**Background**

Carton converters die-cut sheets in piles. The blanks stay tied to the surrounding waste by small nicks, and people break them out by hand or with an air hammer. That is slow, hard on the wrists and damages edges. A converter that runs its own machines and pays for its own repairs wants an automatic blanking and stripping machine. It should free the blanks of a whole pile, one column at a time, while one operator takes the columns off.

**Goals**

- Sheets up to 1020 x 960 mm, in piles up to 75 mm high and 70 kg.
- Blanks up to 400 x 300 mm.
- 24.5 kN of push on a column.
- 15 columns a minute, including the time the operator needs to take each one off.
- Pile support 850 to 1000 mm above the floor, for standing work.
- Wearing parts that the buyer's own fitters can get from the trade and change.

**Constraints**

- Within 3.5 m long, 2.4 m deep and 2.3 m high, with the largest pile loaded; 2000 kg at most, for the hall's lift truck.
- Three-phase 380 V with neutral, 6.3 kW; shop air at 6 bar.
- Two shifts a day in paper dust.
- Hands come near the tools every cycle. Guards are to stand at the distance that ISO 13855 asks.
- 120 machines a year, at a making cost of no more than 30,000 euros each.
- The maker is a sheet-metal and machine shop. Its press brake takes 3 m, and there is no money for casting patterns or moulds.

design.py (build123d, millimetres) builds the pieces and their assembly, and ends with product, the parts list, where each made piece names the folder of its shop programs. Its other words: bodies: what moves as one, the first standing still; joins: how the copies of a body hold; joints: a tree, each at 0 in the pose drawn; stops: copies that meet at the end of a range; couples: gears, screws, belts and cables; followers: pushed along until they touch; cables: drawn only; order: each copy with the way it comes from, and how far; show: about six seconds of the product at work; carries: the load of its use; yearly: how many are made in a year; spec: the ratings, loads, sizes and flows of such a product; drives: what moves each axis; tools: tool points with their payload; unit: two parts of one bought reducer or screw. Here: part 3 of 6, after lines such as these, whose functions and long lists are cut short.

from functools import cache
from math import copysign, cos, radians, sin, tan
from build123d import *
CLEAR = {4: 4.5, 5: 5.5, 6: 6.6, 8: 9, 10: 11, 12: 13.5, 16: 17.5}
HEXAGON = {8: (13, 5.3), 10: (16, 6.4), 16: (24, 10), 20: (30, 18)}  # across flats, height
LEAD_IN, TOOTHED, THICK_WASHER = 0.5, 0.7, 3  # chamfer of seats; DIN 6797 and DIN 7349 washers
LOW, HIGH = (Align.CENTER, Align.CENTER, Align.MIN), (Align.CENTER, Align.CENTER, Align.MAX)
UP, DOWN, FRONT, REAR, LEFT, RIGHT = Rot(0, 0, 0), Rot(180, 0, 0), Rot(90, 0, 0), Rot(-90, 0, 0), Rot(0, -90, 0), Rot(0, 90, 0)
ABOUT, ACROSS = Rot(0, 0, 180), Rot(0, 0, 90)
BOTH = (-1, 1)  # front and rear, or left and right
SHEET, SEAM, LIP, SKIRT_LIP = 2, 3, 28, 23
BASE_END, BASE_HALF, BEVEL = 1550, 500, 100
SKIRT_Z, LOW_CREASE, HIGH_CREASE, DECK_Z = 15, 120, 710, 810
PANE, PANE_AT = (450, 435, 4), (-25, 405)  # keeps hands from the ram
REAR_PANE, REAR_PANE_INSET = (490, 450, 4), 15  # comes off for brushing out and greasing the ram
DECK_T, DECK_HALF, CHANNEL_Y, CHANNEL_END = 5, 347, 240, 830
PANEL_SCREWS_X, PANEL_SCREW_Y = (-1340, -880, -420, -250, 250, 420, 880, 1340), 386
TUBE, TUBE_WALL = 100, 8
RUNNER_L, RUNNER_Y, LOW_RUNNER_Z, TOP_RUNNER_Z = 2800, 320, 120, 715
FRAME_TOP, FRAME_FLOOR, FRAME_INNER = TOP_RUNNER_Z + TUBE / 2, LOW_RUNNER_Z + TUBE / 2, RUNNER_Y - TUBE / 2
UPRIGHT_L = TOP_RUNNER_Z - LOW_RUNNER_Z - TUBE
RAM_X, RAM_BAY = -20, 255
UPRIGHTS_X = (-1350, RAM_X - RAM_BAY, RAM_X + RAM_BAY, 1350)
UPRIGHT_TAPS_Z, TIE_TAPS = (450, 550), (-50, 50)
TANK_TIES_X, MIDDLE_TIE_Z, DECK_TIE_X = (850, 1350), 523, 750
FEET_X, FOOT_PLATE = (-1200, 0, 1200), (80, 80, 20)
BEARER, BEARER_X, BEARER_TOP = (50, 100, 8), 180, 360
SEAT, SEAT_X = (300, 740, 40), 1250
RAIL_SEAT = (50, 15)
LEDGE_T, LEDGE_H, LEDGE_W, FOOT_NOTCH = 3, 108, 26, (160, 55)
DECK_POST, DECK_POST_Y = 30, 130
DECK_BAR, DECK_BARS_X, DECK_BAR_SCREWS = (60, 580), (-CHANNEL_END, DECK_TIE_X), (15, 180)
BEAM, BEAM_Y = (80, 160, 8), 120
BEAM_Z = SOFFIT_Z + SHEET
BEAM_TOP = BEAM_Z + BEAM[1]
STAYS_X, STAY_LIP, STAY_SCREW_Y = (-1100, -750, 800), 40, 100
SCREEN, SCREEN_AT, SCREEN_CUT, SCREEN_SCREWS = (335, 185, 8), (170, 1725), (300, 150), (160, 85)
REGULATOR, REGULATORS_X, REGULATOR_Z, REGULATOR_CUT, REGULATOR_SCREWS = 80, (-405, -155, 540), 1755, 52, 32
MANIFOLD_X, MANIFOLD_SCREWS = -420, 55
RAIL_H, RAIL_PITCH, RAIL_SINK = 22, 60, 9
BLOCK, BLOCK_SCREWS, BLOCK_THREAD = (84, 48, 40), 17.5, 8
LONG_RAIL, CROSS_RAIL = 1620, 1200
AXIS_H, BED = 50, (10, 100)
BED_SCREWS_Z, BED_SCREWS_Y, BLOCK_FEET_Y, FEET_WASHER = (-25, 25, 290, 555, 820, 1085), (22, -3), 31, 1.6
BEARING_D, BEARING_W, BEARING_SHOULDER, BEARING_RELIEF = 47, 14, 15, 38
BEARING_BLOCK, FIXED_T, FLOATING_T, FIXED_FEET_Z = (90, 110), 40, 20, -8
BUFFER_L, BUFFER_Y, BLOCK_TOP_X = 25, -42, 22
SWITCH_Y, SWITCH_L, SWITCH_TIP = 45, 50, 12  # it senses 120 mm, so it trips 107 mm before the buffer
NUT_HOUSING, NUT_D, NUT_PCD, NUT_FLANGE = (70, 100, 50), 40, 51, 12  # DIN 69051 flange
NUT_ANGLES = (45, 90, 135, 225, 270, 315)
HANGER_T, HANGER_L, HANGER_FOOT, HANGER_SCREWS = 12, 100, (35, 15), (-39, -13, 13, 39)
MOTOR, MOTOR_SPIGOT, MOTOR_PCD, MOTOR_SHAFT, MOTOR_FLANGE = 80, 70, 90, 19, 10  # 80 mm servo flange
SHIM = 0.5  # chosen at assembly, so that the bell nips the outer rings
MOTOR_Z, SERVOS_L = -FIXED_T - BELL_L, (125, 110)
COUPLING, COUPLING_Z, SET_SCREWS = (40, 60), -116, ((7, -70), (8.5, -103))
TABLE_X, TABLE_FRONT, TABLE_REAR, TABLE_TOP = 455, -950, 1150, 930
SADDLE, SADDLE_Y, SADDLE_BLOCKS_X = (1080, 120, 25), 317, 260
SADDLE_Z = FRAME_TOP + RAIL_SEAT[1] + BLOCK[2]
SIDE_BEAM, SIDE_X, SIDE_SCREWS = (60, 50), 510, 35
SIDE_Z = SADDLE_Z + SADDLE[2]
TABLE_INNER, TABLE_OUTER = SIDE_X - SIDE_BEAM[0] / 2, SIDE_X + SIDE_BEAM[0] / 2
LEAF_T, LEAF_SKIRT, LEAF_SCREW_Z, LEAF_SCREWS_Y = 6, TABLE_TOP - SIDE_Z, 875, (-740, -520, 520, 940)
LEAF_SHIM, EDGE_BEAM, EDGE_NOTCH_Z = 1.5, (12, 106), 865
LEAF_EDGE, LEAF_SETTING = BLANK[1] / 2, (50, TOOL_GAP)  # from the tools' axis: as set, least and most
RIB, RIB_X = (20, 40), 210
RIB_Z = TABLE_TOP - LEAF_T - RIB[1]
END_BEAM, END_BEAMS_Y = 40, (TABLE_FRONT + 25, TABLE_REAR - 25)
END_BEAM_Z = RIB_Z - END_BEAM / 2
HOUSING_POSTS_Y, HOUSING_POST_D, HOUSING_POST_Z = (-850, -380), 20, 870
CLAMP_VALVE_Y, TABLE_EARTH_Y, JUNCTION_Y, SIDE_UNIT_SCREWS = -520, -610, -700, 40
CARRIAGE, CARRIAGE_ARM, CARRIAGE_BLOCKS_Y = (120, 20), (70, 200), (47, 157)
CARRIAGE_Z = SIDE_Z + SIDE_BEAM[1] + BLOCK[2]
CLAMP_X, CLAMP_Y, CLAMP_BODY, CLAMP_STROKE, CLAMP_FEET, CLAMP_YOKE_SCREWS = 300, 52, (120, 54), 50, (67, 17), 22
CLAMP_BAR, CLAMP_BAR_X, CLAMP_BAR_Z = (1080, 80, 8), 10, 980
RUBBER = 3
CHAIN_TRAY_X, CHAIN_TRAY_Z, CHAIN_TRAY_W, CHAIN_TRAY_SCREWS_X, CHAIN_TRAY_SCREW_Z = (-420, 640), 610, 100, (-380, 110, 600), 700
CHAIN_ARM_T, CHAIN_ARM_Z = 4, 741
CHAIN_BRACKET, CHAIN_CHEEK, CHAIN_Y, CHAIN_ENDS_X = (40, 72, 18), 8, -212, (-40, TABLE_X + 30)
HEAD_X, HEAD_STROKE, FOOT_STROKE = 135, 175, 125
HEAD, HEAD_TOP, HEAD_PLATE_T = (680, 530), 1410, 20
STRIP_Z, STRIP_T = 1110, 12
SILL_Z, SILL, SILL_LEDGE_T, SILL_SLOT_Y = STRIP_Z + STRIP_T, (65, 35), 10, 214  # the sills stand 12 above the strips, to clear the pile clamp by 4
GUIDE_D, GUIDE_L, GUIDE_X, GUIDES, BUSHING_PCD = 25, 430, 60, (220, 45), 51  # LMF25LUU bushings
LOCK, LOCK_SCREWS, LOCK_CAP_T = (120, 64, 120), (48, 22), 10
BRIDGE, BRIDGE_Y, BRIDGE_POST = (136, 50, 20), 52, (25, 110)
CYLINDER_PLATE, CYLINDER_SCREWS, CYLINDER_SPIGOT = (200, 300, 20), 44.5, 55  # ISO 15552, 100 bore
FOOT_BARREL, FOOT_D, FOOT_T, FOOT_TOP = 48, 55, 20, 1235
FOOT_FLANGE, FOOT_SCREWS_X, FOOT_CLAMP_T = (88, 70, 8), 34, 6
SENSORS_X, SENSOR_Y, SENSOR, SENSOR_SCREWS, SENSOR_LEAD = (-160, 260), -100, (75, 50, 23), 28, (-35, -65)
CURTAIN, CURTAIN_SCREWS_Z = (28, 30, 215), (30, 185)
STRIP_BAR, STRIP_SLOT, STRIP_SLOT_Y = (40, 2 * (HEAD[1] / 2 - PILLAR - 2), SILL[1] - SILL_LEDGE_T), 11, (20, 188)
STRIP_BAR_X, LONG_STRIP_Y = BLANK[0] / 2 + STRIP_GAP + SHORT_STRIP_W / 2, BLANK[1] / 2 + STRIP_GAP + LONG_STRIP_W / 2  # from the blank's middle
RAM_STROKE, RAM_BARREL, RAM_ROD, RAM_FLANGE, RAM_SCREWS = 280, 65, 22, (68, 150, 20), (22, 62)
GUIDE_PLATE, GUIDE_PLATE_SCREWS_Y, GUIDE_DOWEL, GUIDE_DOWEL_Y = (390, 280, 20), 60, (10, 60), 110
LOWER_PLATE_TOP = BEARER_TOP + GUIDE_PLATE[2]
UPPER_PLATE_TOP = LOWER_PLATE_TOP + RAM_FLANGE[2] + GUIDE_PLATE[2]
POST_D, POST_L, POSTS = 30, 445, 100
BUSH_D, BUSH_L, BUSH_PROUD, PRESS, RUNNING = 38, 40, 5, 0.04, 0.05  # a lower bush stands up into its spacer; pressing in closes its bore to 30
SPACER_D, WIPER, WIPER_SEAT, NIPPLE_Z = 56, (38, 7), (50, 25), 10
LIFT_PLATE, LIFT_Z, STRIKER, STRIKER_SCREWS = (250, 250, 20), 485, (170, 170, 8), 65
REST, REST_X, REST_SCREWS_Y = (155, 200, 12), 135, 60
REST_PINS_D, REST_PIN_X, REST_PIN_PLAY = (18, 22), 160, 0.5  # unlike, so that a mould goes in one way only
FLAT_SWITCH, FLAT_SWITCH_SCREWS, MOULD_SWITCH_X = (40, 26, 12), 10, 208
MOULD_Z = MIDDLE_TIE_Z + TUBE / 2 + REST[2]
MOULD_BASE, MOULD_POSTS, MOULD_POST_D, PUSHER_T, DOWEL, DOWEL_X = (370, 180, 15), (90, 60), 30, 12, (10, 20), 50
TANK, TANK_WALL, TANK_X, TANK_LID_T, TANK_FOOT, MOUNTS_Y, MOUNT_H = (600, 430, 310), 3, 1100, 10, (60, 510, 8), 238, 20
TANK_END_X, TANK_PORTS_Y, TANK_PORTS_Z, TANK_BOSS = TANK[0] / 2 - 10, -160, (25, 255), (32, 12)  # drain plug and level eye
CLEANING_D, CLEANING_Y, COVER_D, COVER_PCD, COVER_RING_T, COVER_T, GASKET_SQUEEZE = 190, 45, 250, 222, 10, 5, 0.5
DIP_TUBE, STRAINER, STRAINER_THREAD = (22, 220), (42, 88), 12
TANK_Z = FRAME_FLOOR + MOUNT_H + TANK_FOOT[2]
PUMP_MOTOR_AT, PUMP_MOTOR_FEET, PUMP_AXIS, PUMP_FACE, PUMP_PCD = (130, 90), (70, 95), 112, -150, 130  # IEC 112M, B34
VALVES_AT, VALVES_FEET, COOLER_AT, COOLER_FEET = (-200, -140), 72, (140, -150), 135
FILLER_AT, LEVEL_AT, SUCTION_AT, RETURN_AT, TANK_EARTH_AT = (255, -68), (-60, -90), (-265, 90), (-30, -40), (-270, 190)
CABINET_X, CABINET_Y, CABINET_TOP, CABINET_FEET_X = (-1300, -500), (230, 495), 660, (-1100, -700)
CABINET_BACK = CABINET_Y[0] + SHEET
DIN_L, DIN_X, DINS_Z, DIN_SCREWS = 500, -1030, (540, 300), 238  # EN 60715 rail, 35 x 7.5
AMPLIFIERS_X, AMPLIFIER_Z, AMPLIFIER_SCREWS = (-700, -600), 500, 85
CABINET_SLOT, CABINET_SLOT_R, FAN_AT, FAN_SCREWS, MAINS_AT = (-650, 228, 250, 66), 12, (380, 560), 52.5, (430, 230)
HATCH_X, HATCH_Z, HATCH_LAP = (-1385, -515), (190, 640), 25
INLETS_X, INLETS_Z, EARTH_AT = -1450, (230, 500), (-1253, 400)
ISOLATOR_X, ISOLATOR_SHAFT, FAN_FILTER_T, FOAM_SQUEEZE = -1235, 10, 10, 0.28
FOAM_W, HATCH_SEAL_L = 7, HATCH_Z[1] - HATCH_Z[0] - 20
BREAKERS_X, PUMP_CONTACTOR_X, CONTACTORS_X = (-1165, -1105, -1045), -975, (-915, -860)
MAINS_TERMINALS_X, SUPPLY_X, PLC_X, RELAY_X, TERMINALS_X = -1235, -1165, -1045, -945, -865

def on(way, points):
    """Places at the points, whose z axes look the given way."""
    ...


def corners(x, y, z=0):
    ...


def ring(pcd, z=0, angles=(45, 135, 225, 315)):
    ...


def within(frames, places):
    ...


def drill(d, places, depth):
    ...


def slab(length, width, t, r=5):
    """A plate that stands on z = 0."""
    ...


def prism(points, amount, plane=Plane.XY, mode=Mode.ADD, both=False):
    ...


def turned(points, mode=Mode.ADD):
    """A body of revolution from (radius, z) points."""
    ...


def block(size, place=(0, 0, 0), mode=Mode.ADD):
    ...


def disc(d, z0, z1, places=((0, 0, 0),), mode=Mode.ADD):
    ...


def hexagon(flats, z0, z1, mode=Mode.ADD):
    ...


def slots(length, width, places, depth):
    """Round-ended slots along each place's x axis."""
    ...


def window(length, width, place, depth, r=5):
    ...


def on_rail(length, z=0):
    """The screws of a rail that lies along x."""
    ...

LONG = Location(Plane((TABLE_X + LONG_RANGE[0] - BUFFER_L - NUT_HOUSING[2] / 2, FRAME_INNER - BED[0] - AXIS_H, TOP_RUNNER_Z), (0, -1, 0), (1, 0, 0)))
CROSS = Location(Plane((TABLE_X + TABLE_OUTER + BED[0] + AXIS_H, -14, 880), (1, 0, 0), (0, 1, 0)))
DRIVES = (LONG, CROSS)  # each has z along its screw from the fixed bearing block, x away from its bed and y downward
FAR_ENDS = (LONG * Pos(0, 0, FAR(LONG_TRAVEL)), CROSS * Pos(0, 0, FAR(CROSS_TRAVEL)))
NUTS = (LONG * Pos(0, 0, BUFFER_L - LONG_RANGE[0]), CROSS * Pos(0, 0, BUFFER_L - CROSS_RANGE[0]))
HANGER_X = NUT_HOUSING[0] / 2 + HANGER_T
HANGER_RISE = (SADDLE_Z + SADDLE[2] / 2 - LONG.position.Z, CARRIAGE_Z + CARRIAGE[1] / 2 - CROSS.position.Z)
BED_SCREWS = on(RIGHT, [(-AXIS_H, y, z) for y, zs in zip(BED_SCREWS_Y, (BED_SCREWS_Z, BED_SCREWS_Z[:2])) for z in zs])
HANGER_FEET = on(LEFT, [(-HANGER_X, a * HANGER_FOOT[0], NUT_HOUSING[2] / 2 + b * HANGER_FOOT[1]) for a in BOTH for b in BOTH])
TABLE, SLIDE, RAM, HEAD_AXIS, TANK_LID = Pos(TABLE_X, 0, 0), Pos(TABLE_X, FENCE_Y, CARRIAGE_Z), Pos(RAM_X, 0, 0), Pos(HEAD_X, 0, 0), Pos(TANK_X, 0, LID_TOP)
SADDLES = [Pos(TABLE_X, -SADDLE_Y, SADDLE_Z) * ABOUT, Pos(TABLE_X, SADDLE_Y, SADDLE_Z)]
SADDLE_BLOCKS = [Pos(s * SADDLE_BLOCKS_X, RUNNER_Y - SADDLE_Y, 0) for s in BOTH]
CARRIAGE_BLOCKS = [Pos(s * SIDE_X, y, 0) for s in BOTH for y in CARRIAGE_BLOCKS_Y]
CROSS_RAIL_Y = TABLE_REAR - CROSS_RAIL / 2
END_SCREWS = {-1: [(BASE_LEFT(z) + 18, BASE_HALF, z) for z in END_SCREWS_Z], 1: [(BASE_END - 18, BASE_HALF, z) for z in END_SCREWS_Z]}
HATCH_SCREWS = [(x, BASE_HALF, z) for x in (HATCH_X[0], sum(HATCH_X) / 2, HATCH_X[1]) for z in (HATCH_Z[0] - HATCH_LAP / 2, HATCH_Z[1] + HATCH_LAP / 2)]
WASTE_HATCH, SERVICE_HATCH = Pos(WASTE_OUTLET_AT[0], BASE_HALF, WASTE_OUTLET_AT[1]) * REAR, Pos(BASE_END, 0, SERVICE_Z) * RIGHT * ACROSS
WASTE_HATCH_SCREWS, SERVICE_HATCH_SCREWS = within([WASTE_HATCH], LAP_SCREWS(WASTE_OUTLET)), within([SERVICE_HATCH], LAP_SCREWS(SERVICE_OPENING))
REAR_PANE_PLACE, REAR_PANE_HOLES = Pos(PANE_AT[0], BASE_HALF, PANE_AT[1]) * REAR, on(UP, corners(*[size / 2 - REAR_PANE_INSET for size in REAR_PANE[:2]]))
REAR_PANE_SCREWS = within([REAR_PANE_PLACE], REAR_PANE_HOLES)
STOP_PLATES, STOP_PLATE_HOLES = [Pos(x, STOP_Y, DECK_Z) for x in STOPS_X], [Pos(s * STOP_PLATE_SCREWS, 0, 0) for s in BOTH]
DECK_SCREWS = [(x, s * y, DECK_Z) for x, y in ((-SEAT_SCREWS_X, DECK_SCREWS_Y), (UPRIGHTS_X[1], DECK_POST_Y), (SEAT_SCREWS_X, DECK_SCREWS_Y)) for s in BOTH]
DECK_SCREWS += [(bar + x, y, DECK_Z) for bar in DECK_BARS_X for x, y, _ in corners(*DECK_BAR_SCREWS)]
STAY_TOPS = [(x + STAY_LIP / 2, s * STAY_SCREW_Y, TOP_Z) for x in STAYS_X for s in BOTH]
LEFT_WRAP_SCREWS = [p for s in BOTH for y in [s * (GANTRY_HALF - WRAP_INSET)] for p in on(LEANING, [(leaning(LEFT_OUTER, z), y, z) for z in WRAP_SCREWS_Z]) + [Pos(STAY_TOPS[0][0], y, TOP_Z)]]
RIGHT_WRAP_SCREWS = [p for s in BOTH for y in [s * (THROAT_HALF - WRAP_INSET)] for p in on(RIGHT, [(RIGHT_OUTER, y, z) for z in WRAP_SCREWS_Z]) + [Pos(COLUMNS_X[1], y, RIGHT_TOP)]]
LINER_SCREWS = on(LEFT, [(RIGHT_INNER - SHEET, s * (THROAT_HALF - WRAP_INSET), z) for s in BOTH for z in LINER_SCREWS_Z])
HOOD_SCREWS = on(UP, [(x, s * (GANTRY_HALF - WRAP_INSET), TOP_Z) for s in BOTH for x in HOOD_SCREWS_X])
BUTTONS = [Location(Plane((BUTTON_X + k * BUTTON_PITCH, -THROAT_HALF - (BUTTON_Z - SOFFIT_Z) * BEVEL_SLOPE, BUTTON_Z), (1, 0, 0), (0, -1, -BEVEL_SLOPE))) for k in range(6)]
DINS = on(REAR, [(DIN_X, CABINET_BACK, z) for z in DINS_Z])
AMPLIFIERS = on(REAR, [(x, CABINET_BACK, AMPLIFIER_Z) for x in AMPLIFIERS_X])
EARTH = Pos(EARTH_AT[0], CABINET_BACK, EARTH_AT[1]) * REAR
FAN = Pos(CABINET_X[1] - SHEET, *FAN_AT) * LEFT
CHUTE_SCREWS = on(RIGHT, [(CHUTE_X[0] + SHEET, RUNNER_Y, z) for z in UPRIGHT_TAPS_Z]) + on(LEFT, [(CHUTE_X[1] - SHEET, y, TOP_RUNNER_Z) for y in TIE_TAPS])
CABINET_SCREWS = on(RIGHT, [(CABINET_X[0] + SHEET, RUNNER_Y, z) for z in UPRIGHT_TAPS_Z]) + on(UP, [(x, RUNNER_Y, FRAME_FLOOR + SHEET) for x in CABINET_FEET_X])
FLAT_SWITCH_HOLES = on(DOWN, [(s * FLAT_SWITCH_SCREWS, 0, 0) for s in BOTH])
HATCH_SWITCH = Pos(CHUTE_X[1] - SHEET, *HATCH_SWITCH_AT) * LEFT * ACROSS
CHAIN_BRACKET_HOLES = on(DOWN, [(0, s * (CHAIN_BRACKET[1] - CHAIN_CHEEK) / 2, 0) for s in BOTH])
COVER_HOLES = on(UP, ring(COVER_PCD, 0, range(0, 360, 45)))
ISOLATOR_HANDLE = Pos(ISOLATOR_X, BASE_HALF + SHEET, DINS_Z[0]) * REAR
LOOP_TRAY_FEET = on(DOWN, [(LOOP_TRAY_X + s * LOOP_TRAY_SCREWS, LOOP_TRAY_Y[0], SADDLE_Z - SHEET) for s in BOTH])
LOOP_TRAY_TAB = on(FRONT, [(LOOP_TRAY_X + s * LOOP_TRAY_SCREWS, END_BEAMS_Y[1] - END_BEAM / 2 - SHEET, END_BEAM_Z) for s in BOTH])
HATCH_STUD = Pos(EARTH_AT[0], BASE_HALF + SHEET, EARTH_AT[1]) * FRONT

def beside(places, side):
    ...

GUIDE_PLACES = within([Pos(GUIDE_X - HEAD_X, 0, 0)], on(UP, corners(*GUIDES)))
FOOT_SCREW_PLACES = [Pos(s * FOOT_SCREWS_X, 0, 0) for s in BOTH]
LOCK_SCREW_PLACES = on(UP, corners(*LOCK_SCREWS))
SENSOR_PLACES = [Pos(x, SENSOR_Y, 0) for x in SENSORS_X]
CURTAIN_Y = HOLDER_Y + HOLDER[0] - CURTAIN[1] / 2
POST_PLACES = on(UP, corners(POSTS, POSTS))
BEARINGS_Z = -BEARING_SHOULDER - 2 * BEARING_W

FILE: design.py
@cache
def make_servo(length):
    """Flange on z = 0; the power and encoder sockets look along +x."""
    with BuildPart() as part:
        block((MOTOR, MOTOR, length), (0, 0, -length))
        chamfer(part.edges().filter_by(Axis.Z), 6)
        with Locations(*on(Rot(0, 0, 45), ring(MOTOR_PCD + 18, -MOTOR_FLANGE))):
            Box(30, 30, length, align=HIGH, mode=Mode.SUBTRACT)
        disc(60, -length - 30, -length)
        disc(MOTOR_SPIGOT - 0.03, 0, 3)
        for z, x in ((-length + 20, MOTOR / 2 - 1), (-length - 16, 27)):
            disc(20, 0, MOTOR / 2 + 10 - x, [Pos(x, 0, z) * RIGHT])
        drill(CLEAR[6], on(UP, ring(MOTOR_PCD)), MOTOR_FLANGE)
        disc(MOTOR_SHAFT + 0.06, -100.03, 3, mode=Mode.SUBTRACT)
        disc(41, -85.03, -19.97, mode=Mode.SUBTRACT)
    return part.part


@cache
def make_servo_rotor():
    with BuildPart() as part:
        disc(MOTOR_SHAFT, -100, 35)
        disc(40, -85, -20)
        flat, z = SET_SCREWS[1]
        block((4, MOTOR_SHAFT, 12), (flat + 2, 0, z - MOTOR_Z - 6), Mode.SUBTRACT)
    return part.part


@cache
def make_limit_switch():
    with BuildPart() as part:
        disc(12, SWITCH_TIP - SWITCH_L, SWITCH_TIP)
    return part.part


@cache
def make_flat_switch():
    with BuildPart() as part:
        slab(*FLAT_SWITCH, r=2)
        drill(4, FLAT_SWITCH_HOLES, 10)
    return part.part


@cache
def make_chain_bracket():
    with BuildPart() as part:
        block(CHAIN_BRACKET)
        block((CHAIN_BRACKET[0], CHAIN_BRACKET[1] - 2 * CHAIN_CHEEK, CHAIN_BRACKET[2]), (0, 0, 1), Mode.SUBTRACT)
        drill(4, CHAIN_BRACKET_HOLES, 12)
    return part.part


# ================================================================ bought: cylinders, each a body and a rod with its piston
def hollow(bore, rod_d, z0, z1, gland):
    """A cylinder's bore from z0 to z1, and the way for its rod to the gland's face."""
    disc(bore, z0, z1, mode=Mode.SUBTRACT)
    disc(rod_d + 0.06, min(gland, z0), max(gland, z1), mode=Mode.SUBTRACT)


@cache
def make_head_cylinder():
    with BuildPart() as part:
        for z in (0, HEAD_STROKE + 93):
            block((110, 110, 45), (0, 0, z))
            disc(24, 0, 14, [Pos(-55, 0, z + 22) * LEFT])
        disc(106, 45, HEAD_STROKE + 93)
        disc(14, 45, HEAD_STROKE + 93, corners(CYLINDER_SCREWS, CYLINDER_SCREWS))
        for z in (60, HEAD_STROKE + 50):
            block((12, 10, 28), (-57, 0, z))
        disc(CYLINDER_SPIGOT, -38, 0)
        hollow(100, 25, 50, HEAD_STROKE + 90, -38)
        drill(10, on(DOWN, corners(CYLINDER_SCREWS, CYLINDER_SCREWS)), 18)
    return part.part


@cache
def make_head_rod():
    with BuildPart() as part:
        disc(99.9, HEAD_STROKE + 50, HEAD_STROKE + 90)
        disc(25, -51, HEAD_STROKE + 50)
        disc(20, -91, -51)
    return part.part


FOOT_PORTS = [Rot(0, 0, s * 45) * Pos(FOOT_BARREL / 2 + 8, 0, 70 + s * 10) * RIGHT for s in BOTH]


@cache
def make_foot_cylinder():
    with BuildPart() as part:
        disc(FOOT_BARREL, -77, 92)
        disc(FOOT_BARREL + 2, -108, -77)
        disc(35, -130, -108)
        block(FOOT_FLANGE)
        disc(12, -10, 0, FOOT_PORTS)
        hollow(40, 16, 55 - FOOT_STROKE, 80, -130)
        drill(6, FOOT_SCREW_PLACES, FOOT_FLANGE[2])
    return part.part


@cache
def make_foot_rod():
    with BuildPart() as part:
        disc(39.9, 55, 80)
        disc(16, FOOT_TOP - HEAD_TOP, 55)
        disc(12, FOOT_TOP - HEAD_TOP - 18, FOOT_TOP - HEAD_TOP)
    return part.part


CLAMP_GUIDES = [(s * 44, 0, 0) for s in BOTH]
CLAMP_YOKE_TOP = CLAMP_BAR_Z - CARRIAGE_Z - CARRIAGE[1]


@cache
def make_clamp_cylinder():
    with BuildPart() as part:
        block((*CLAMP_BODY, CLAMP_STROKE + 35), (0, 0, -CLAMP_STROKE - 35))
        fillet(part.edges().filter_by(Axis.Z), 4)
        block((2 * CLAMP_FEET[0] + 16, CLAMP_BODY[1], 6))
        hollow(40, 16, -CLAMP_STROKE - 25, -10, 6)
        disc(20.06, -CLAMP_STROKE - 35, 6, CLAMP_GUIDES, Mode.SUBTRACT)
        drill(CLEAR[6], on(UP, corners(*CLAMP_FEET)), 6)
    return part.part


@cache
def make_clamp_yoke():
    with BuildPart() as part:
        block((118, 44, 12), (0, 0, CLAMP_YOKE_TOP - 12))
        disc(39.9, -CLAMP_STROKE - 25, -CLAMP_STROKE - 10)
        disc(16, -CLAMP_STROKE - 10, CLAMP_YOKE_TOP)
        disc(20, -CLAMP_STROKE - 34, CLAMP_YOKE_TOP, CLAMP_GUIDES)
        drill(6, [Pos(s * CLAMP_YOKE_SCREWS, 0, CLAMP_YOKE_TOP) for s in BOTH], 12)
    return part.part


RAM_PORTS_Z = (-45, -RAM_STROKE - 35)


@cache
def make_ram_cylinder():
    with BuildPart() as part:
        block(RAM_FLANGE)
        disc(50, 0, 38)
        disc(RAM_BARREL, -RAM_STROKE - 55, 0)
        for z in RAM_PORTS_Z:
            disc(28, 0, 20, [Pos(0, 26, z) * REAR])  # G1/2
        disc(40, -RAM_STROKE - 80, -RAM_STROKE - 55)  # head of the position transducer
        hollow(50, RAM_ROD, -RAM_STROKE - 35, -5, 38)
        drill(CLEAR[10], on(UP, corners(*RAM_SCREWS)), RAM_FLANGE[2])
    return part.part


@cache
def make_ram_rod():
    with BuildPart() as part:
        disc(49.9, -RAM_STROKE - 35, -RAM_STROKE - 5)
        disc(RAM_ROD, -RAM_STROKE - 5, LIFT_Z - LOWER_PLATE_TOP)
        drill(12, [Pos(0, 0, LIFT_Z - LOWER_PLATE_TOP)], 24)
    return part.part


@cache
def make_rod_lock():
    with BuildPart() as part:
        slab(*LOCK, r=4)
        drill(GUIDE_D + 0.3, [UP], LOCK[2])
        drill(CLEAR[8], LOCK_SCREW_PLACES, LOCK[2])
    return part.part


@cache
def make_ball_bushing():
    with BuildPart() as part:
        disc(62, 0, 8)
        disc(40, 8, 112)
        drill(GUIDE_D, [UP], 112)
        drill(CLEAR[5], on(UP, ring(BUSHING_PCD)), 8)
    return part.part


# ================================================================ bought: hydraulic unit and air valves
def feet(length, width, t, m, pitch):
    """A unit's base plate with a hole at each end."""
    block((length, width, t))
    drill(CLEAR[m], [Pos(s * pitch, 0, 0) for s in BOTH], t)


QUARTERS = (0, 90, 180, 270)
PUMP_BOLTS = on(LEFT, [(PUMP_FACE, y, PUMP_AXIS + z) for y, z, _ in ring(PUMP_PCD, 0, QUARTERS)])


@cache
def make_pump_motor():
    axis = [Pos(PUMP_FACE, 0, PUMP_AXIS) * RIGHT]
    with BuildPart() as part:
        block((180, 225, 12))
        block((160, 120, 40))
        disc(160, 0, 25, axis)
        disc(186, 25, 235, axis)
        disc(206, 235, 305, axis)
        with Locations(*[axis[0] * Rot(0, 0, a) * Pos(97, 0, 40) for a in range(75, 300, 15)]):
            Box(14, 4, 195, align=LOW)
        block((100, 50, 90), (-40, 110, PUMP_AXIS - 45))
        drill(12, on(UP, corners(*PUMP_MOTOR_FEET)), 12)
        drill(8, PUMP_BOLTS, 16)
    return part.part


@cache
def make_pump():
    with BuildPart() as part:
        disc(160, 0, 12)
        disc(108, 12, 85)
        block((100, 85, 95), (0, 0, 85))
        drill(CLEAR[8], on(UP, ring(PUMP_PCD, 0, QUARTERS)), 12)
    return part.part


@cache
def make_valve_block():
    """Relief and load-holding valves under a proportional valve, with a gauge in front and the dump valve behind."""
    with BuildPart() as part:
        feet(170, 90, 12, 8, VALVES_FEET)
        block((115, 90, 90))
        block((75, 48, 70), (0, 0, 90))
        disc(44, -100, 100, [Pos(0, 0, 130) * RIGHT])
        disc(63, 0, 25, [Pos(0, -45, 55) * FRONT])
        disc(36, 0, 60, [Pos(-20, 45, 45) * REAR])
    return part.part


@cache
def make_cooler():
    with BuildPart() as part:
        feet(295, 70, 6, 8, COOLER_FEET)
        block((240, 60, 215))
        disc(190, 0, 45, [Pos(0, -30, 112) * FRONT])
        with Locations(*[(0, 30, 25 + 14 * k) for k in range(13)]):
            Box(180, 10, 6, mode=Mode.SUBTRACT)
    return part.part


@cache
def make_tank_fitting(neck, d, height, tube, reach):
    """A breather, float switch, dip tube or plug on a threaded neck."""
    with BuildPart() as part:
        disc(neck, -12, 0)
        disc(tube, -reach, 0)
        hexagon(neck + 10, 0, 10)
        disc(d, 0, height)
    return part.part


@cache
def make_strainer():
    """A strainer or diffuser; it hangs from z = 0."""
    with BuildPart() as part:
        disc(STRAINER[0], -STRAINER[1], -STRAINER_THREAD)
        hexagon(30, -STRAINER_THREAD, 0)
        drill(DIP_TUBE[0], [UP], STRAINER_THREAD + 2)
    return part.part


@cache
def make_air_unit():
    """Filter, regulator, pressure switch and dump valve; its back lies on z = 0."""
    with BuildPart() as part:
        feet(120, 60, 4, 6, (UPRIGHT_TAPS_Z[1] - UPRIGHT_TAPS_Z[0]) / 2)
        block((60, 70, 90))
        disc(50, 30, 150, [Pos(0, 0, 62) * LEFT])
        disc(40, 30, 85, [Pos(0, 0, 62) * RIGHT])
        disc(40, 90, 105)
    return part.part


@cache
def make_air_valves(stations, pitch, m):
    with BuildPart() as part:
        feet(2 * pitch + 16, 44, 5, m, pitch)
        block((2 * pitch - 20, 44, 25))
        for k in range(stations):
            block((26, 70, 32), ((k - (stations - 1) / 2) * 32, 0, 25))
    return part.part


# ================================================================ bought: controls
@cache
def make_screen():
    with BuildPart() as part:
        slab(*SCREEN, r=4)
        block((SCREEN_CUT[0] - 2, SCREEN_CUT[1] - 2, 45), (0, 0, -45))
        block((SCREEN[0] - 10, SCREEN[1] - 10, 1), (0, 0, SCREEN[2] - 1), Mode.SUBTRACT)
        drill(4, on(DOWN, corners(*SCREEN_SCREWS)), 6.6)
    return part.part


@cache
def make_screen_glass():
    with BuildPart() as part:
        block((SCREEN[0] - 10, SCREEN[1] - 10, 1), (0, 0, SCREEN[2] - 1))
    return part.part


@cache
def make_regulator():
    with BuildPart() as part:
        slab(REGULATOR, REGULATOR, 14, 8)
        fillet(part.edges().group_by(Axis.Z)[-1], 4)
        disc(REGULATOR_CUT - 2, -60, 0)
        disc(21, 14, 30)
        fillet(part.edges().group_by(Axis.Z)[-1], 4)
        drill(4, on(DOWN, [(s * REGULATOR_SCREWS, 0, 0) for s in BOTH]), 8)
    return part.part


@cache
def make_control(kind):
    """A 22 mm panel control with its contact block; the panel's face is z = 0."""
    with BuildPart() as part:
        if kind == "mushroom":
            turned([(0, 0), (15, 0), (15, 6), (12, 6), (12, 15), (25, 17), (25, 21), (17, 25), (0, 26)])
        elif kind == "button":
            turned([(0, 0), (19, 0), (19, 6), (17, 8), (15, 8), (15, 11), (13, 13), (0, 13)])
        else:
            turned([(0, 0), (19, 0), (19, 10), (17, 12), (14, 12), (14, 7), (0, 7)])
            block((7, 26, 16), Pos(0, 0, 7) * Rot(0, 0, -30 * (kind == "selector")))
        disc(22, -16, 0)
        disc(20, -36, -16)
    return part.part


@cache
def make_gland():
    with BuildPart() as part:
        disc(25, -12, 0)
        hexagon(30, 0, 6)
        disc(28, 6, 26)
        drill(16, [UP], 26)
    return part.part


@cache
def make_small_gland():
    with BuildPart() as part:
        disc(12, -8, 5.5)
        hexagon(15, 0, 3.5)
        turned([(0, 5.5), (8.35, 5.5), (8.35, 16), (6, 22), (0, 22)])
        drill(5.5, [UP], 22)
    return part.part


@cache
def make_pane():
    with BuildPart() as part:
        slab(*PANE)
    return part.part


@cache
def make_cabinet_seal():
    """The rear panel squeezes it on the cabinet's rim."""
    width, height, gap = CABINET_X[1] - CABINET_X[0], CABINET_TOP - FRAME_FLOOR, BASE_HALF - SHEET - CABINET_Y[1]
    with BuildPart() as part:
        slab(width + FOAM_W + 1, height + FOAM_W + 1, gap / (1 - FOAM_SQUEEZE))
        window(width - FOAM_W + 1, height - FOAM_W + 1, UP, 2 * gap, 1)
        block((2 * FOAM_W, HATCH_SEAL_L, 2 * gap), (-width / 2, 0, 0), Mode.SUBTRACT)
    return part.part


@cache
def make_hatch_seal():
    """A thicker strip, which the hatch squeezes where the rim crosses the panel's opening."""
    with BuildPart() as part:
        block((FOAM_W, HATCH_SEAL_L, (BASE_HALF - CABINET_Y[1]) / (1 - FOAM_SQUEEZE)))
    return part.part


@cache
def make_slot_grommet():
    """A soft membrane that the cables are pushed through."""
    length, width = CABINET_SLOT[2:]
    with BuildPart() as part:
        for grow, z0, z1 in ((5, -2, 0), (0, 0, SHEET), (5, SHEET, SHEET + 2)):
            with BuildSketch(Plane.XY.offset(z0)) as outline:
                RectangleRounded(length + 2 * grow, width + 2 * grow, CABINET_SLOT_R + grow)
            extrude(outline.sketch, z1 - z0)
    return part.part


@cache
def make_guard_sensor():
    with BuildPart() as part:
        slab(*SENSOR, r=4)
        drill(CLEAR[5], [Pos(s * SENSOR_SCREWS, 0, 0) for s in BOTH], SENSOR[2])
        drill(10, [Pos(s * SENSOR_SCREWS, 0, SENSOR[2]) for s in BOTH], 6)
    return part.part


CURTAIN_THREADS = on(RIGHT, [(CURTAIN[0] / 2, 0, z) for z in CURTAIN_SCREWS_Z])


@cache
def make_light_curtain():
    """Emitter or receiver; its window looks along -x."""
    with BuildPart() as part:
        slab(*CURTAIN, r=3)
        block((2, 14, CURTAIN[2] - 10), (-CURTAIN[0] / 2, 0, 3), Mode.SUBTRACT)
        drill(5, CURTAIN_THREADS, 8)
    return part.part


@cache
def make_junction_box():
    with BuildPart() as part:
        feet(2 * SIDE_UNIT_SCREWS + 16, 44, 5, 5, SIDE_UNIT_SCREWS)
        block((60, 44, 40))
    return part.part


@cache
def make_din_rail():
    half = [(13.5, 0), (13.5, 6.5), (17.5, 6.5), (17.5, 7.5), (12.5, 7.5), (12.5, 1)]
    with BuildPart() as part:
        prism(half + [(-y, z) for y, z in half[::-1]], DIN_L / 2, Plane.YZ, both=True)
        drill(CLEAR[5], [Pos(s * DIN_SCREWS, 0, 0) for s in BOTH], 1)
    return part.part


@cache
def make_din_unit(width, height, depth, shaft=False):
    """Clips over the rail's lips; its terminals lie on the shoulders above and below its front."""
    half = [(16.9, 0), (16.9, 6.5), (17.5, 6.5), (17.5, 7.5)]
    with BuildPart() as part:
        block((width, height, 0.7 * depth - 3), (0, 0, 3))
        block((width, 0.55 * height, depth - 3), (0, 0, 3))
        prism(half + [(-y, z) for y, z in half[::-1]], width, Plane.YZ, Mode.SUBTRACT, both=True)
        if shaft:
            disc(ISOLATOR_SHAFT, depth, BASE_HALF - CABINET_BACK)
    return part.part


@cache
def make_isolator_handle():
    """Couples to the isolator's shaft, and holds the hatch shut while the switch is on."""
    with BuildPart() as part:
        disc(22, -16, 0)
        disc(64, 0, 10)
        block((12, 56, 20), (0, 0, 10))
        drill(ISOLATOR_SHAFT + 0.1, [Pos(0, 0, -16)], 16)
    return part.part


@cache
def make_amplifier():
    with BuildPart() as part:
        block((70, 2 * AMPLIFIER_SCREWS + 16, 4))
        block((70, 150, 170))
        with Locations(*[(-35, 0, 20 + 14 * k) for k in range(8)]):
            Box(30, 150, 7, mode=Mode.SUBTRACT)
        drill(CLEAR[5], [Pos(0, s * AMPLIFIER_SCREWS, 0) for s in BOTH], 4)
    return part.part

@cache
def make_fan():
    with BuildPart() as part:
        slab(120, 120, 25, 6)
        drill(112, [UP], 25)
        disc(44, 0, 25)
        with Locations(*[Rot(0, 0, a) * Pos(39, 0, 12) * Rot(40, 0, 0) for a in range(0, 360, 72)]):
            Box(38, 24, 1.5)
        drill(4, on(DOWN, corners(FAN_SCREWS, FAN_SCREWS)), 10)
    return part.part


@cache
def make_fan_filter():
    with BuildPart() as part:
        slab(120, 120, FAN_FILTER_T, 6)
        slots(92, 5, on(UP, [(0, 8 * k) for k in range(-5, 6)]), FAN_FILTER_T)
        drill(CLEAR[4], on(UP, corners(FAN_SCREWS, FAN_SCREWS)), FAN_FILTER_T)
    return part.part


# ================================================================ where the copies stand
FEET, FOOT_PLATE_Z = [Pos(x, s * RUNNER_Y, 0) for s in BOTH for x in FEET_X], LOW_RUNNER_Z - TUBE / 2 - FOOT_PLATE[2]
RESTS = [Pos(RAM_X, 0, MOULD_Z) * turn for turn in (ABOUT, UP)]
PUMP_MOTOR = TANK_LID * Pos(*PUMP_MOTOR_AT)
AIR_UNIT = Pos(UPRIGHTS_X[0], RUNNER_Y + TUBE / 2, sum(UPRIGHT_TAPS_Z) / 2) * REAR * Rot(0, 0, -90)
INLETS = on(REAR, [(INLETS_X, BASE_HALF, z) for z in INLETS_Z]) + [Pos(CABINET_X[0], *MAINS_AT) * LEFT]
EARTH_STUDS = [Pos(UPRIGHTS_X[1] - TUBE / 2, TIE_TAPS[1], LOW_RUNNER_Z) * LEFT, TANK_LID * Pos(*TANK_EARTH_AT), Pos(TABLE_X + TABLE_OUTER, TABLE_EARTH_Y, HOUSING_POST_Z) * RIGHT]
LONG_RAILS = [Pos(0, s * RUNNER_Y, FRAME_TOP + RAIL_SEAT[1]) for s in BOTH]
CROSS_RAILS = on(ACROSS, [(TABLE_X + s * SIDE_X, CROSS_RAIL_Y, SIDE_Z + SIDE_BEAM[1]) for s in BOTH])
THRUST_PAIR = [Pos(0, 0, BEARINGS_Z + k * BEARING_W) for k in (1, 0)]
MOTORS = within(DRIVES, [Pos(0, 0, MOTOR_Z)])
SIDE_UNITS = on(RIGHT * ACROSS, [(TABLE_X + TABLE_OUTER, y, HOUSING_POST_Z) for y in (CLAMP_VALVE_Y, JUNCTION_Y)])
LOCKS = within([Pos(HEAD_X, 0, BEAM_Z)], GUIDE_PLACES)
BUSHINGS = within(LOCKS, [Pos(0, 0, LOCK[2] + LOCK_CAP_T)])
HEAD_CYLINDER, HEAD_UNDER, BRIDGE_Z = Pos(RAM_X, 0, BEAM_TOP + CYLINDER_PLATE[2]), Pos(HEAD_X, 0, HEAD_TOP - HEAD_PLATE_T), HEAD_TOP + BRIDGE_POST[1]
SENSORS = [HEAD_UNDER * p * DOWN for p in SENSOR_PLACES]
SILL_TOP, BAR_TOP = SILL_Z + SILL[1], SILL_Z + STRIP_BAR[2]
STRIP_BARS = [Pos(RAM_X + s * STRIP_BAR_X, 0, SILL_Z) * turn for s, turn in zip(BOTH, (ABOUT, UP))]
HOLDERS = [(end, side, z) for side, z in zip(BOTH, (STRIP_Z, SILL_Z)) for end in BOTH]
CURTAINS = [Pos(HEAD_X + end * (HEAD[0] - CURTAIN[0]) / 2, side * CURTAIN_Y, z) * (ABOUT, UP)[end > 0] for end, side, z in HOLDERS]
LONG_STRIPS = [Pos(RAM_X, s * LONG_STRIP_Y, STRIP_Z) for s in BOTH]
SHORT_STRIPS = on(ACROSS, [(RAM_X + s * STRIP_BAR_X, 0, STRIP_Z) for s in BOTH])
VALVE_SEATS = [Pos(MANIFOLD_X, s * BEAM_Y, BEAM_TOP) for s in BOTH]
SWITCH_PLACES = [p * Pos(0, SWITCH_Y, 0) * way for ends in zip(DRIVES, FAR_ENDS) for p, way in zip(ends, (UP, DOWN))]
BLOCK_WASHERS = [within(blocks, on(UP, corners(BLOCK_SCREWS, BLOCK_SCREWS, t))) for blocks, t in ((within(SADDLES, SADDLE_BLOCKS), SADDLE[2]), (within([SLIDE], CARRIAGE_BLOCKS), CARRIAGE[1]))]
TANK_BOSSES = on(RIGHT, [(TANK_X + TANK_END_X + TANK_WALL / 2, TANK_PORTS_Y, TANK_Z + z) for z in TANK_PORTS_Z])
COVER_RING = Pos(TANK_X + TANK_END_X + TANK_WALL / 2, CLEANING_Y, TANK_Z + (TANK[2] + TANK_WALL) / 2) * RIGHT
COVER = COVER_RING * Pos(0, 0, COVER_RING_T + RUBBER - GASKET_SQUEEZE)
SPACERS = [RAM * Pos(x, y, LOWER_PLATE_TOP) * (ABOUT, UP)[x > 0] for x, y, _ in corners(POSTS, POSTS)]
MOULD_SWITCH = RESTS[0] * Pos(MOULD_SWITCH_X, 0, 0)
BLOCK_FEET = [p * Pos(BEARING_BLOCK[0] - AXIS_H, s * BLOCK_FEET_Y, z) * RIGHT for ends in zip(DRIVES, FAR_ENDS) for p, z in zip(ends, (FIXED_FEET_Z, FLOATING_T / 2)) for s in BOTH]
CHAIN_BRACKETS = [Pos(x, CHAIN_Y, z) for x, z in zip(CHAIN_ENDS_X, (CHAIN_TRAY_Z + SHEET, CHAIN_ARM_Z + CHAIN_ARM_T))]
LEAF_SHIMS = [Pos(TABLE_X + s * TABLE_INNER, y, LEAF_SCREW_Z) * way for s, way in zip(BOTH, (RIGHT, LEFT)) for y in LEAF_SCREWS_Y]
DECK_STOPS = within(STOP_PLATES, [Pos(0, 0, SHEET)])
LEDGE_SCREWS = [Pos(x, s * PANEL_SCREW_Y, DECK_Z) for s in BOTH for x in PANEL_SCREWS_X]
DIN_RAIL_FEET, AMPLIFIER_FEET = within(DINS, [Pos(s * DIN_SCREWS, 0, 0) for s in BOTH]), within(AMPLIFIERS, [Pos(0, s * AMPLIFIER_SCREWS, 0) for s in BOTH])


def behind(screws, grip=2 * SHEET):
    """Where the nuts of these screws sit."""
    return within(screws, [Pos(0, 0, -grip) * DOWN])


CLINCHED = {  # the copies of sheet that carry clinch nuts
    **{f"Upper ledge-{k + 1}": behind(beside(LEDGE_SCREWS, s), SHEET + LEDGE_T) for k, s in enumerate(BOTH)},
    "Left end panel-1": behind(on(REAR, END_SCREWS[-1])),
    "Right end panel-1": behind(on(REAR, END_SCREWS[1])) + behind(SERVICE_HATCH_SCREWS, SHEET),
    "Rear middle panel-1": behind(REAR_PANE_SCREWS, SHEET),
    "Rear right panel-1": behind(WASTE_HATCH_SCREWS, SHEET),
    "Rear left panel-1": behind(on(REAR, HATCH_SCREWS), SHEET),
    "Cabinet-1": behind([EARTH] + DIN_RAIL_FEET + AMPLIFIER_FEET, SHEET),
    **{f"Hood stay-{k + 1}": behind(on(UP, STAY_TOPS[2 * k:2 * k + 2])) for k in range(len(STAYS_X))},
    **{f"{name} {half} cover-1": behind(beside(screws, s)) for name, screws in (("Left", LEFT_WRAP_SCREWS), ("Right", RIGHT_WRAP_SCREWS + LINER_SCREWS), ("Beam", HOOD_SCREWS))
       for half, s in zip(("front", "rear"), BOTH)},
}

at = {
    # base frame
    "Front runner": [Pos(0, -RUNNER_Y, TOP_RUNNER_Z)],
    "Rear runner": [Pos(0, RUNNER_Y, TOP_RUNNER_Z)],
    "Bottom runner": [Pos(0, s * RUNNER_Y, LOW_RUNNER_Z) for s in BOTH],
    "Upright": [Pos(x, s * RUNNER_Y, FRAME_FLOOR + UPRIGHT_L / 2) for s in BOTH for x in UPRIGHTS_X],
    "Tie": on(ACROSS, [(x, 0, LOW_RUNNER_Z) for x in UPRIGHTS_X[:3] + TANK_TIES_X] + [(x, 0, MIDDLE_TIE_Z) for x in UPRIGHTS_X[1:3]] + [(DECK_TIE_X, 0, TOP_RUNNER_Z)]),
    "Ram bearer": on(ACROSS, [(RAM_X + s * BEARER_X, 0, BEARER_TOP - BEARER[1] / 2) for s in BOTH]),
    "Rail seat": [Pos(0, s * RUNNER_Y, FRAME_TOP) for s in BOTH],
    "Left column seat": [Pos(-SEAT_X, 0, FRAME_TOP)],
    "Right column seat": [Pos(SEAT_X, 0, FRAME_TOP)],
    "Foot plate": [p * Pos(0, 0, FOOT_PLATE_Z) for p in FEET],
    "Upper ledge": [turn * Pos(0, RUNNER_Y + TUBE / 2, DECK_Z - SHEET) for turn in (ABOUT, UP)],
    "Lower ledge": [turn * Pos(0, -RUNNER_Y - TUBE / 2, SKIRT_Z - LEDGE_T) * DOWN for turn in (UP, ABOUT)],
    "Skirt stud": [Pos(x, s * PANEL_SCREW_Y, SKIRT_Z - LEDGE_T) for s in BOTH for x in PANEL_SCREWS_X],
    "Clinch nut": [p for places in CLINCHED.values() for p in places],
    "Deck post": [Pos(UPRIGHTS_X[1], s * DECK_POST_Y, MIDDLE_TIE_Z + TUBE / 2) for s in BOTH],
    "Deck bar": [Pos(x, 0, FRAME_TOP) for x in DECK_BARS_X],
    "Levelling foot": FEET,
    "Foot nut": [p * Pos(0, 0, FOOT_PLATE_Z - HEXAGON[20][1]) for p in FEET],
    # ram and mould
    "Lower guide plate": [RAM * Pos(0, 0, BEARER_TOP)],
    "Upper guide plate": [RAM * Pos(0, 0, UPPER_PLATE_TOP - GUIDE_PLATE[2])],
    "Post bush": within(SPACERS, [Pos(0, 0, BUSH_PROUD - BUSH_L)]) + within([RAM * Pos(0, 0, UPPER_PLATE_TOP - GUIDE_PLATE[2])], POST_PLACES),  # the lower ones come first
    "Post spacer": SPACERS,
    "Wiper seat": within([RAM * Pos(0, 0, UPPER_PLATE_TOP)], POST_PLACES),
    "Grease nipple": within(SPACERS, [Pos(SPACER_D / 2, 0, NIPPLE_Z) * RIGHT]),
    "Post wiper": within([RAM * Pos(0, 0, UPPER_PLATE_TOP - GUIDE_PLATE[2] + BUSH_L)], POST_PLACES),
    "Guide dowel": [RAM * Pos(0, s * GUIDE_DOWEL_Y, BEARER_TOP) for s in BOTH],
    "Ram cylinder": [RAM * Pos(0, 0, LOWER_PLATE_TOP)],
    "Ram rod": [RAM * Pos(0, 0, LOWER_PLATE_TOP)],
    "Ram post": within([RAM * Pos(0, 0, LIFT_Z - POST_L)], POST_PLACES),
    "Lift plate": [RAM * Pos(0, 0, LIFT_Z)],
    "Striker plate": [RAM * Pos(0, 0, LIFT_Z + LIFT_PLATE[2])],
    "Guide plate screw": within([RAM], on(UP, corners(BEARER_X, GUIDE_PLATE_SCREWS_Y, LOWER_PLATE_TOP))),
    "Ram screw": within([RAM], on(UP, corners(*RAM_SCREWS, UPPER_PLATE_TOP))),
    "Lift plate screw": within([RAM * Pos(0, 0, LIFT_Z + LIFT_PLATE[2])], POST_PLACES + [UP]),
    "Striker screw": within([RAM], on(UP, corners(STRIKER_SCREWS, STRIKER_SCREWS, LIFT_Z + LIFT_PLATE[2] + STRIKER[2]))),
    "Mould rest": within(RESTS, [Pos(REST_X + REST[0] / 2, 0, -REST[2])]),
    "Rest pin": [RESTS[0] * Pos(REST_PIN_X, 0, 0)],
    "Key pin": [RESTS[1] * Pos(REST_PIN_X, 0, 0)],
    "Rest screw": within(RESTS, [Pos(RAM_BAY, s * REST_SCREWS_Y, 0) for s in BOTH]),
    "Rest pin screw": within(RESTS, [Pos(REST_PIN_X, 0, -REST[2]) * DOWN]),
    "Mould switch": [MOULD_SWITCH],
    "Mould switch screw": within([MOULD_SWITCH * Pos(0, 0, -REST[2])], FLAT_SWITCH_HOLES),
    "Mould base": [Pos(RAM_X, 0, MOULD_Z)],
    "Mould post": within([RAM], on(UP, corners(*MOULD_POSTS, MOULD_Z + MOULD_BASE[2]))),
    "Pusher": [Pos(RAM_X, 0, DECK_Z - PUSHER_T)],
    "Mould dowel": [Pos(RAM_X + s * DOWEL_X, 0, MOULD_Z - STRIKER[2] + 1) for s in BOTH],
    "Mould screw": within([RAM], on(DOWN, corners(*MOULD_POSTS, MOULD_Z)) + on(UP, corners(*MOULD_POSTS, DECK_Z))),
    # chute and hydraulic unit
    "Waste chute": [UP],
    "Chute screw": CHUTE_SCREWS,
    "Hatch switch": [HATCH_SWITCH],
    "Hatch switch screw": within([HATCH_SWITCH * Pos(0, 0, -SHEET)], FLAT_SWITCH_HOLES),
    "Tank mount": [Pos(x, s * MOUNTS_Y, FRAME_FLOOR) for x in TANK_TIES_X for s in BOTH],
    "Tank foot": [Pos(x, 0, FRAME_FLOOR + MOUNT_H) for x in TANK_TIES_X],
    "Tank trough": [Pos(TANK_X, 0, TANK_Z)],
    "Left tank end": [Pos(TANK_X - TANK_END_X - TANK_WALL / 2, 0, TANK_Z + (TANK[2] + TANK_WALL) / 2) * RIGHT],
    "Right tank end": [Pos(TANK_X + TANK_END_X - TANK_WALL / 2, 0, TANK_Z + (TANK[2] + TANK_WALL) / 2) * RIGHT],
    "Tank boss": TANK_BOSSES,
    "Drain plug": [TANK_BOSSES[0] * Pos(0, 0, TANK_BOSS[1])],
    "Level eye": [TANK_BOSSES[1] * Pos(0, 0, TANK_BOSS[1])],
    "Cover ring": [COVER_RING],
    "Cover gasket": [COVER_RING * Pos(0, 0, COVER_RING_T)],
    "Cleaning cover": [COVER],
    "Cover screw": within([COVER * Pos(0, 0, COVER_T)], COVER_HOLES),
    "Tank lid": [TANK_LID * Pos(0, 0, -TANK_LID_T)],
    "Tank bolt": [Pos(x, s * MOUNTS_Y, TANK_Z) for x in TANK_TIES_X for s in BOTH],
    "Pump motor": [PUMP_MOTOR],
    "Pump motor washer": within([PUMP_MOTOR], on(UP, corners(*PUMP_MOTOR_FEET, 12))),
    "Pump motor bolt": within([PUMP_MOTOR], on(UP, corners(*PUMP_MOTOR_FEET, 14))),
    "Pump": [PUMP_MOTOR * Pos(PUMP_FACE, 0, PUMP_AXIS) * LEFT],
    "Pump screw": [PUMP_MOTOR * p * Pos(0, 0, 12) for p in PUMP_BOLTS],
    "Oil valves": [TANK_LID * Pos(*VALVES_AT)],
    "Oil cooler": [TANK_LID * Pos(*COOLER_AT)],
    "Oil valves screw": [TANK_LID * Pos(*VALVES_AT) * Pos(s * VALVES_FEET, 0, 12) for s in BOTH],
    "Cooler screw": [TANK_LID * Pos(*COOLER_AT) * Pos(s * COOLER_FEET, 0, 6) for s in BOTH],
    "Filler cap": [TANK_LID * Pos(*FILLER_AT)],
    "Oil switch": [TANK_LID * Pos(*LEVEL_AT)],
    "Dip tube": [TANK_LID * Pos(*spot) for spot in (SUCTION_AT, RETURN_AT)],
    "Suction strainer": [TANK_LID * Pos(*SUCTION_AT, STRAINER_THREAD - DIP_TUBE[1])],
    "Return diffuser": [TANK_LID * Pos(*RETURN_AT, STRAINER_THREAD - DIP_TUBE[1])],
    # cabinet and air supply
    "Cabinet": [UP],
    "Cabinet screw": CABINET_SCREWS,
    "Earth washer": [p * Pos(0, 0, z) for p, z in ((EARTH, 0), (HATCH_STUD, SHEET))],
    "Earth screw": [EARTH * Pos(0, 0, TOOTHED)],
    "Stud washer": EARTH_STUDS,
    "Earth stud": within(EARTH_STUDS, [Pos(0, 0, TOOTHED)]),
    "Slot grommet": [Pos(CABINET_SLOT[0], CABINET_Y[0], CABINET_SLOT[1]) * REAR],
    "Cabinet seal": [Pos(sum(CABINET_X) / 2, CABINET_Y[1], (FRAME_FLOOR + CABINET_TOP) / 2) * REAR],
    "Hatch seal": [Pos(CABINET_X[0] - 0.5, CABINET_Y[1], (FRAME_FLOOR + CABINET_TOP) / 2) * REAR],
    "DIN rail": DINS,
    "DIN rail screw": within(DIN_RAIL_FEET, [Pos(0, 0, 1)]),
    "Isolator": [Pos(ISOLATOR_X, CABINET_BACK, DINS_Z[0]) * REAR],
    "Isolator handle": [ISOLATOR_HANDLE],
    "Breaker": on(REAR, [(x, CABINET_BACK, DINS_Z[0]) for x in BREAKERS_X]),
    "Pump contactor": [Pos(PUMP_CONTACTOR_X, CABINET_BACK, DINS_Z[0]) * REAR],
    "Drive contactor": on(REAR, [(x, CABINET_BACK, DINS_Z[0]) for x in CONTACTORS_X]),
    "Mains terminals": [Pos(MAINS_TERMINALS_X, CABINET_BACK, DINS_Z[1]) * REAR],
    "Power supply": [Pos(SUPPLY_X, CABINET_BACK, DINS_Z[1]) * REAR],
    "PLC": [Pos(PLC_X, CABINET_BACK, DINS_Z[1]) * REAR],
    "Safety relay": [Pos(RELAY_X, CABINET_BACK, DINS_Z[1]) * REAR],
    "Terminals": [Pos(TERMINALS_X, CABINET_BACK, DINS_Z[1]) * REAR],
    "Servo drive": AMPLIFIERS,
    "Servo drive screw": within(AMPLIFIER_FEET, [Pos(0, 0, 4)]),
    "Cabinet fan": [FAN],
    "Fan filter": [FAN * Pos(0, 0, -SHEET) * DOWN],
    "Fan screw": within([FAN], on(DOWN, corners(FAN_SCREWS, FAN_SCREWS, -SHEET - FAN_FILTER_T))),
    "Air unit": [AIR_UNIT],
    "Air unit screw": on(REAR, [(UPRIGHTS_X[0], RUNNER_Y + TUBE / 2 + 4, z) for z in UPRIGHT_TAPS_Z]),
    # guides and screw drives; of shared pieces the long slide's copies come first
    "Long rail": LONG_RAILS,
    "Cross rail": CROSS_RAILS,
    "Long rail screw": within(LONG_RAILS, on(UP, on_rail(LONG_RAIL, RAIL_H - RAIL_SINK))),
    "Cross rail screw": within(CROSS_RAILS, on(UP, on_rail(CROSS_RAIL, RAIL_H - RAIL_SINK))),
    "Guide block": [p * Pos(0, 0, -BLOCK[2]) for p in within(SADDLES, SADDLE_BLOCKS) + [SLIDE * p * ACROSS for p in CARRIAGE_BLOCKS]],
    "Long bed": [LONG],
    "Cross bed": [CROSS],
    "Bed screw": within([CROSS], BED_SCREWS),
    "Fixed block": DRIVES,
    "Floating block": FAR_ENDS,
    "Bearing block washer": BLOCK_FEET,
    "Bearing block screw": within(BLOCK_FEET, [Pos(0, 0, FEET_WASHER)]),
    "Buffer": [p * Pos(0, BUFFER_Y, 0) * way for ends in zip(DRIVES, FAR_ENDS) for p, way in zip(ends, (UP, DOWN))],
    "Limit switch": SWITCH_PLACES,
    "Switch nut": SWITCH_PLACES,
    "Long ball screw": [LONG],
    "Long ball nut": NUTS[:1],
    "Cross ball screw": [CROSS],
    "Cross ball nut": NUTS[1:],
    "Thrust inner ring": within(DRIVES, THRUST_PAIR),
    "Thrust outer ring": within(DRIVES, THRUST_PAIR),
    "Bearing shim": within(DRIVES, [Pos(0, 0, BEARINGS_Z - SHIM)]),
    "Floating inner ring": FAR_ENDS,
    "Floating outer ring": FAR_ENDS,
    "Lock nut": [p for near, far in zip(DRIVES, FAR_ENDS) for p in (near * Pos(0, 0, BEARINGS_Z) * DOWN, far * Pos(0, 0, BEARING_W))],
    "Coupling": within(DRIVES, [Pos(0, 0, COUPLING_Z)]),
    "Set screw": within(DRIVES, on(RIGHT, [(flat + 10, 0, z) for flat, z in SET_SCREWS])),
    "Motor bell": MOTORS,
    "Long servo": MOTORS[:1],
    "Long rotor": MOTORS[:1],
    "Cross servo": MOTORS[1:],
    "Cross rotor": MOTORS[1:],
    "Motor screw": within(MOTORS, on(DOWN, ring(MOTOR_PCD, -MOTOR_FLANGE))),
    "Nut housing": NUTS,
    "Ball nut screw": within(NUTS, on(DOWN, ring(NUT_PCD, -NUT_FLANGE, NUT_ANGLES))),
    "Long hanger": NUTS[:1],
    "Cross hanger": NUTS[1:],
    "Hanger foot screw": within(NUTS, HANGER_FEET),
    "Hanger screw": [nut * Pos(HANGER_T - HANGER_X, -rise, NUT_HOUSING[2] / 2 + z) * RIGHT for nut, rise in zip(NUTS, HANGER_RISE) for z in HANGER_SCREWS],
    "Chain tray": [Pos(0, -FRAME_INNER, CHAIN_TRAY_Z)],
    "Chain tray screw": on(REAR, [(x, SHEET - FRAME_INNER, CHAIN_TRAY_SCREW_Z) for x in CHAIN_TRAY_SCREWS_X]),
    "Chain arm": [Pos(TABLE_X, SADDLE[1] / 2 - SADDLE_Y, CHAIN_ARM_Z)],
    "Chain arm screw": on(REAR, [(TABLE_X + x, SADDLE[1] / 2 - SADDLE_Y + CHAIN_ARM_T, SIDE_Z - SADDLE[2] / 2) for x in HANGER_SCREWS[::3]]),
    "Chain bracket": CHAIN_BRACKETS,
    "Chain bracket screw": [p * Pos(0, 0, -t) * hole for p, t in zip(CHAIN_BRACKETS, (SHEET, CHAIN_ARM_T)) for hole in CHAIN_BRACKET_HOLES],
    # skin of the base
    "Front left panel": [UP],
    "Front middle panel": [UP],
    "Front right panel": [UP],
    "Rear left panel": [UP],
    "Rear middle panel": [UP],
    "Rear right panel": [UP],
    "Left end panel": [UP],
    "Right end panel": [UP],
    "Panel screw": LEDGE_SCREWS + on(REAR, END_SCREWS[-1] + END_SCREWS[1]),
    "Window pane": [Pos(PANE_AT[0], SHEET - BASE_HALF, PANE_AT[1]) * REAR],
    "Rear pane": [REAR_PANE_PLACE],
    "Pane screw": within(REAR_PANE_SCREWS, [Pos(0, 0, REAR_PANE[2])]),
    "Hatch": [Pos(sum(HATCH_X) / 2, BASE_HALF, sum(HATCH_Z) / 2) * REAR],
    "Hatch stud": [HATCH_STUD],
    "Earth nut": [HATCH_STUD * Pos(0, 0, SHEET + TOOTHED)],
    "Hatch screw": within(on(REAR, HATCH_SCREWS) + SERVICE_HATCH_SCREWS, [Pos(0, 0, SHEET)]),
    "Service hatch": [SERVICE_HATCH],
    "Waste hatch": [WASTE_HATCH],
    "Thumb screw": within(WASTE_HATCH_SCREWS, [Pos(0, 0, SHEET)]),
    "Inlet gland": INLETS,
    "Gland nut": [p * Pos(0, 0, -SHEET) * DOWN for p in INLETS],
    "Column deck": [Pos(0, 0, DECK_Z - DECK_T)],
    "Left deck": [Pos(0, 0, DECK_Z - DECK_T)],
    "Right deck": [Pos(0, 0, DECK_Z - DECK_T)],
    "Deck screw": on(UP, DECK_SCREWS),
    "Stop plate": STOP_PLATES,
    "Stop plate screw": within(DECK_STOPS, STOP_PLATE_HOLES),
    "Stop button": DECK_STOPS + BUTTONS[5:],
    # cross table
    "Saddle": SADDLES,
    "Block washer": BLOCK_WASHERS[0] + BLOCK_WASHERS[1],
    "Saddle block screw": within(BLOCK_WASHERS[0], [Pos(0, 0, THICK_WASHER)]),
    "Left side beam": [Pos(TABLE_X - SIDE_X, 0, SIDE_Z)],
    "Right side beam": [Pos(TABLE_X + SIDE_X, 0, SIDE_Z)],
    "Saddle screw": within(SADDLES, on(DOWN, corners(SIDE_X, SIDE_SCREWS))),
    "End beam": [Pos(TABLE_X, y, END_BEAM_Z) * turn for y, turn in zip(END_BEAMS_Y, (ABOUT, UP))],
    "End beam screw": [Pos(TABLE_X + s * TABLE_OUTER, y, END_BEAM_Z) * way for s, way in zip(BOTH, (LEFT, RIGHT)) for y in END_BEAMS_Y],
    "Front rib": [Pos(TABLE_X + s * RIB_X, 0, RIB_Z) for s in BOTH],
    "Rear rib": [Pos(TABLE_X + s * RIB_X, 0, RIB_Z) for s in BOTH],
    "Rib post": within([TABLE], on(UP, corners(RIB_X, SADDLE_Y, SIDE_Z))),
    "Rib post screw": within([TABLE], on(DOWN, corners(RIB_X, SADDLE_Y, SADDLE_Z))),
    "Rib screw": on(DOWN, [(TABLE_X + s * RIB_X, y, RIB_Z - END_BEAM) for s in BOTH for y in END_BEAMS_Y]),
    "Front leaf": [Pos(TABLE_X, 0, TABLE_TOP)],
    "Rear leaf": [Pos(TABLE_X, 0, TABLE_TOP)],
    "Edge beam": [Pos(TABLE_X, s * (LEAF_EDGE + EDGE_BEAM[0] / 2), TABLE_TOP - LEAF_T) for s in BOTH],
    "Leaf shim": LEAF_SHIMS,
    "Leaf screw": within(LEAF_SHIMS, [Pos(0, 0, LEAF_SHIM + LEAF_T)]),
    "Loop tray": [TABLE],
    "Loop tray screw": within([TABLE], LOOP_TRAY_FEET + LOOP_TRAY_TAB),
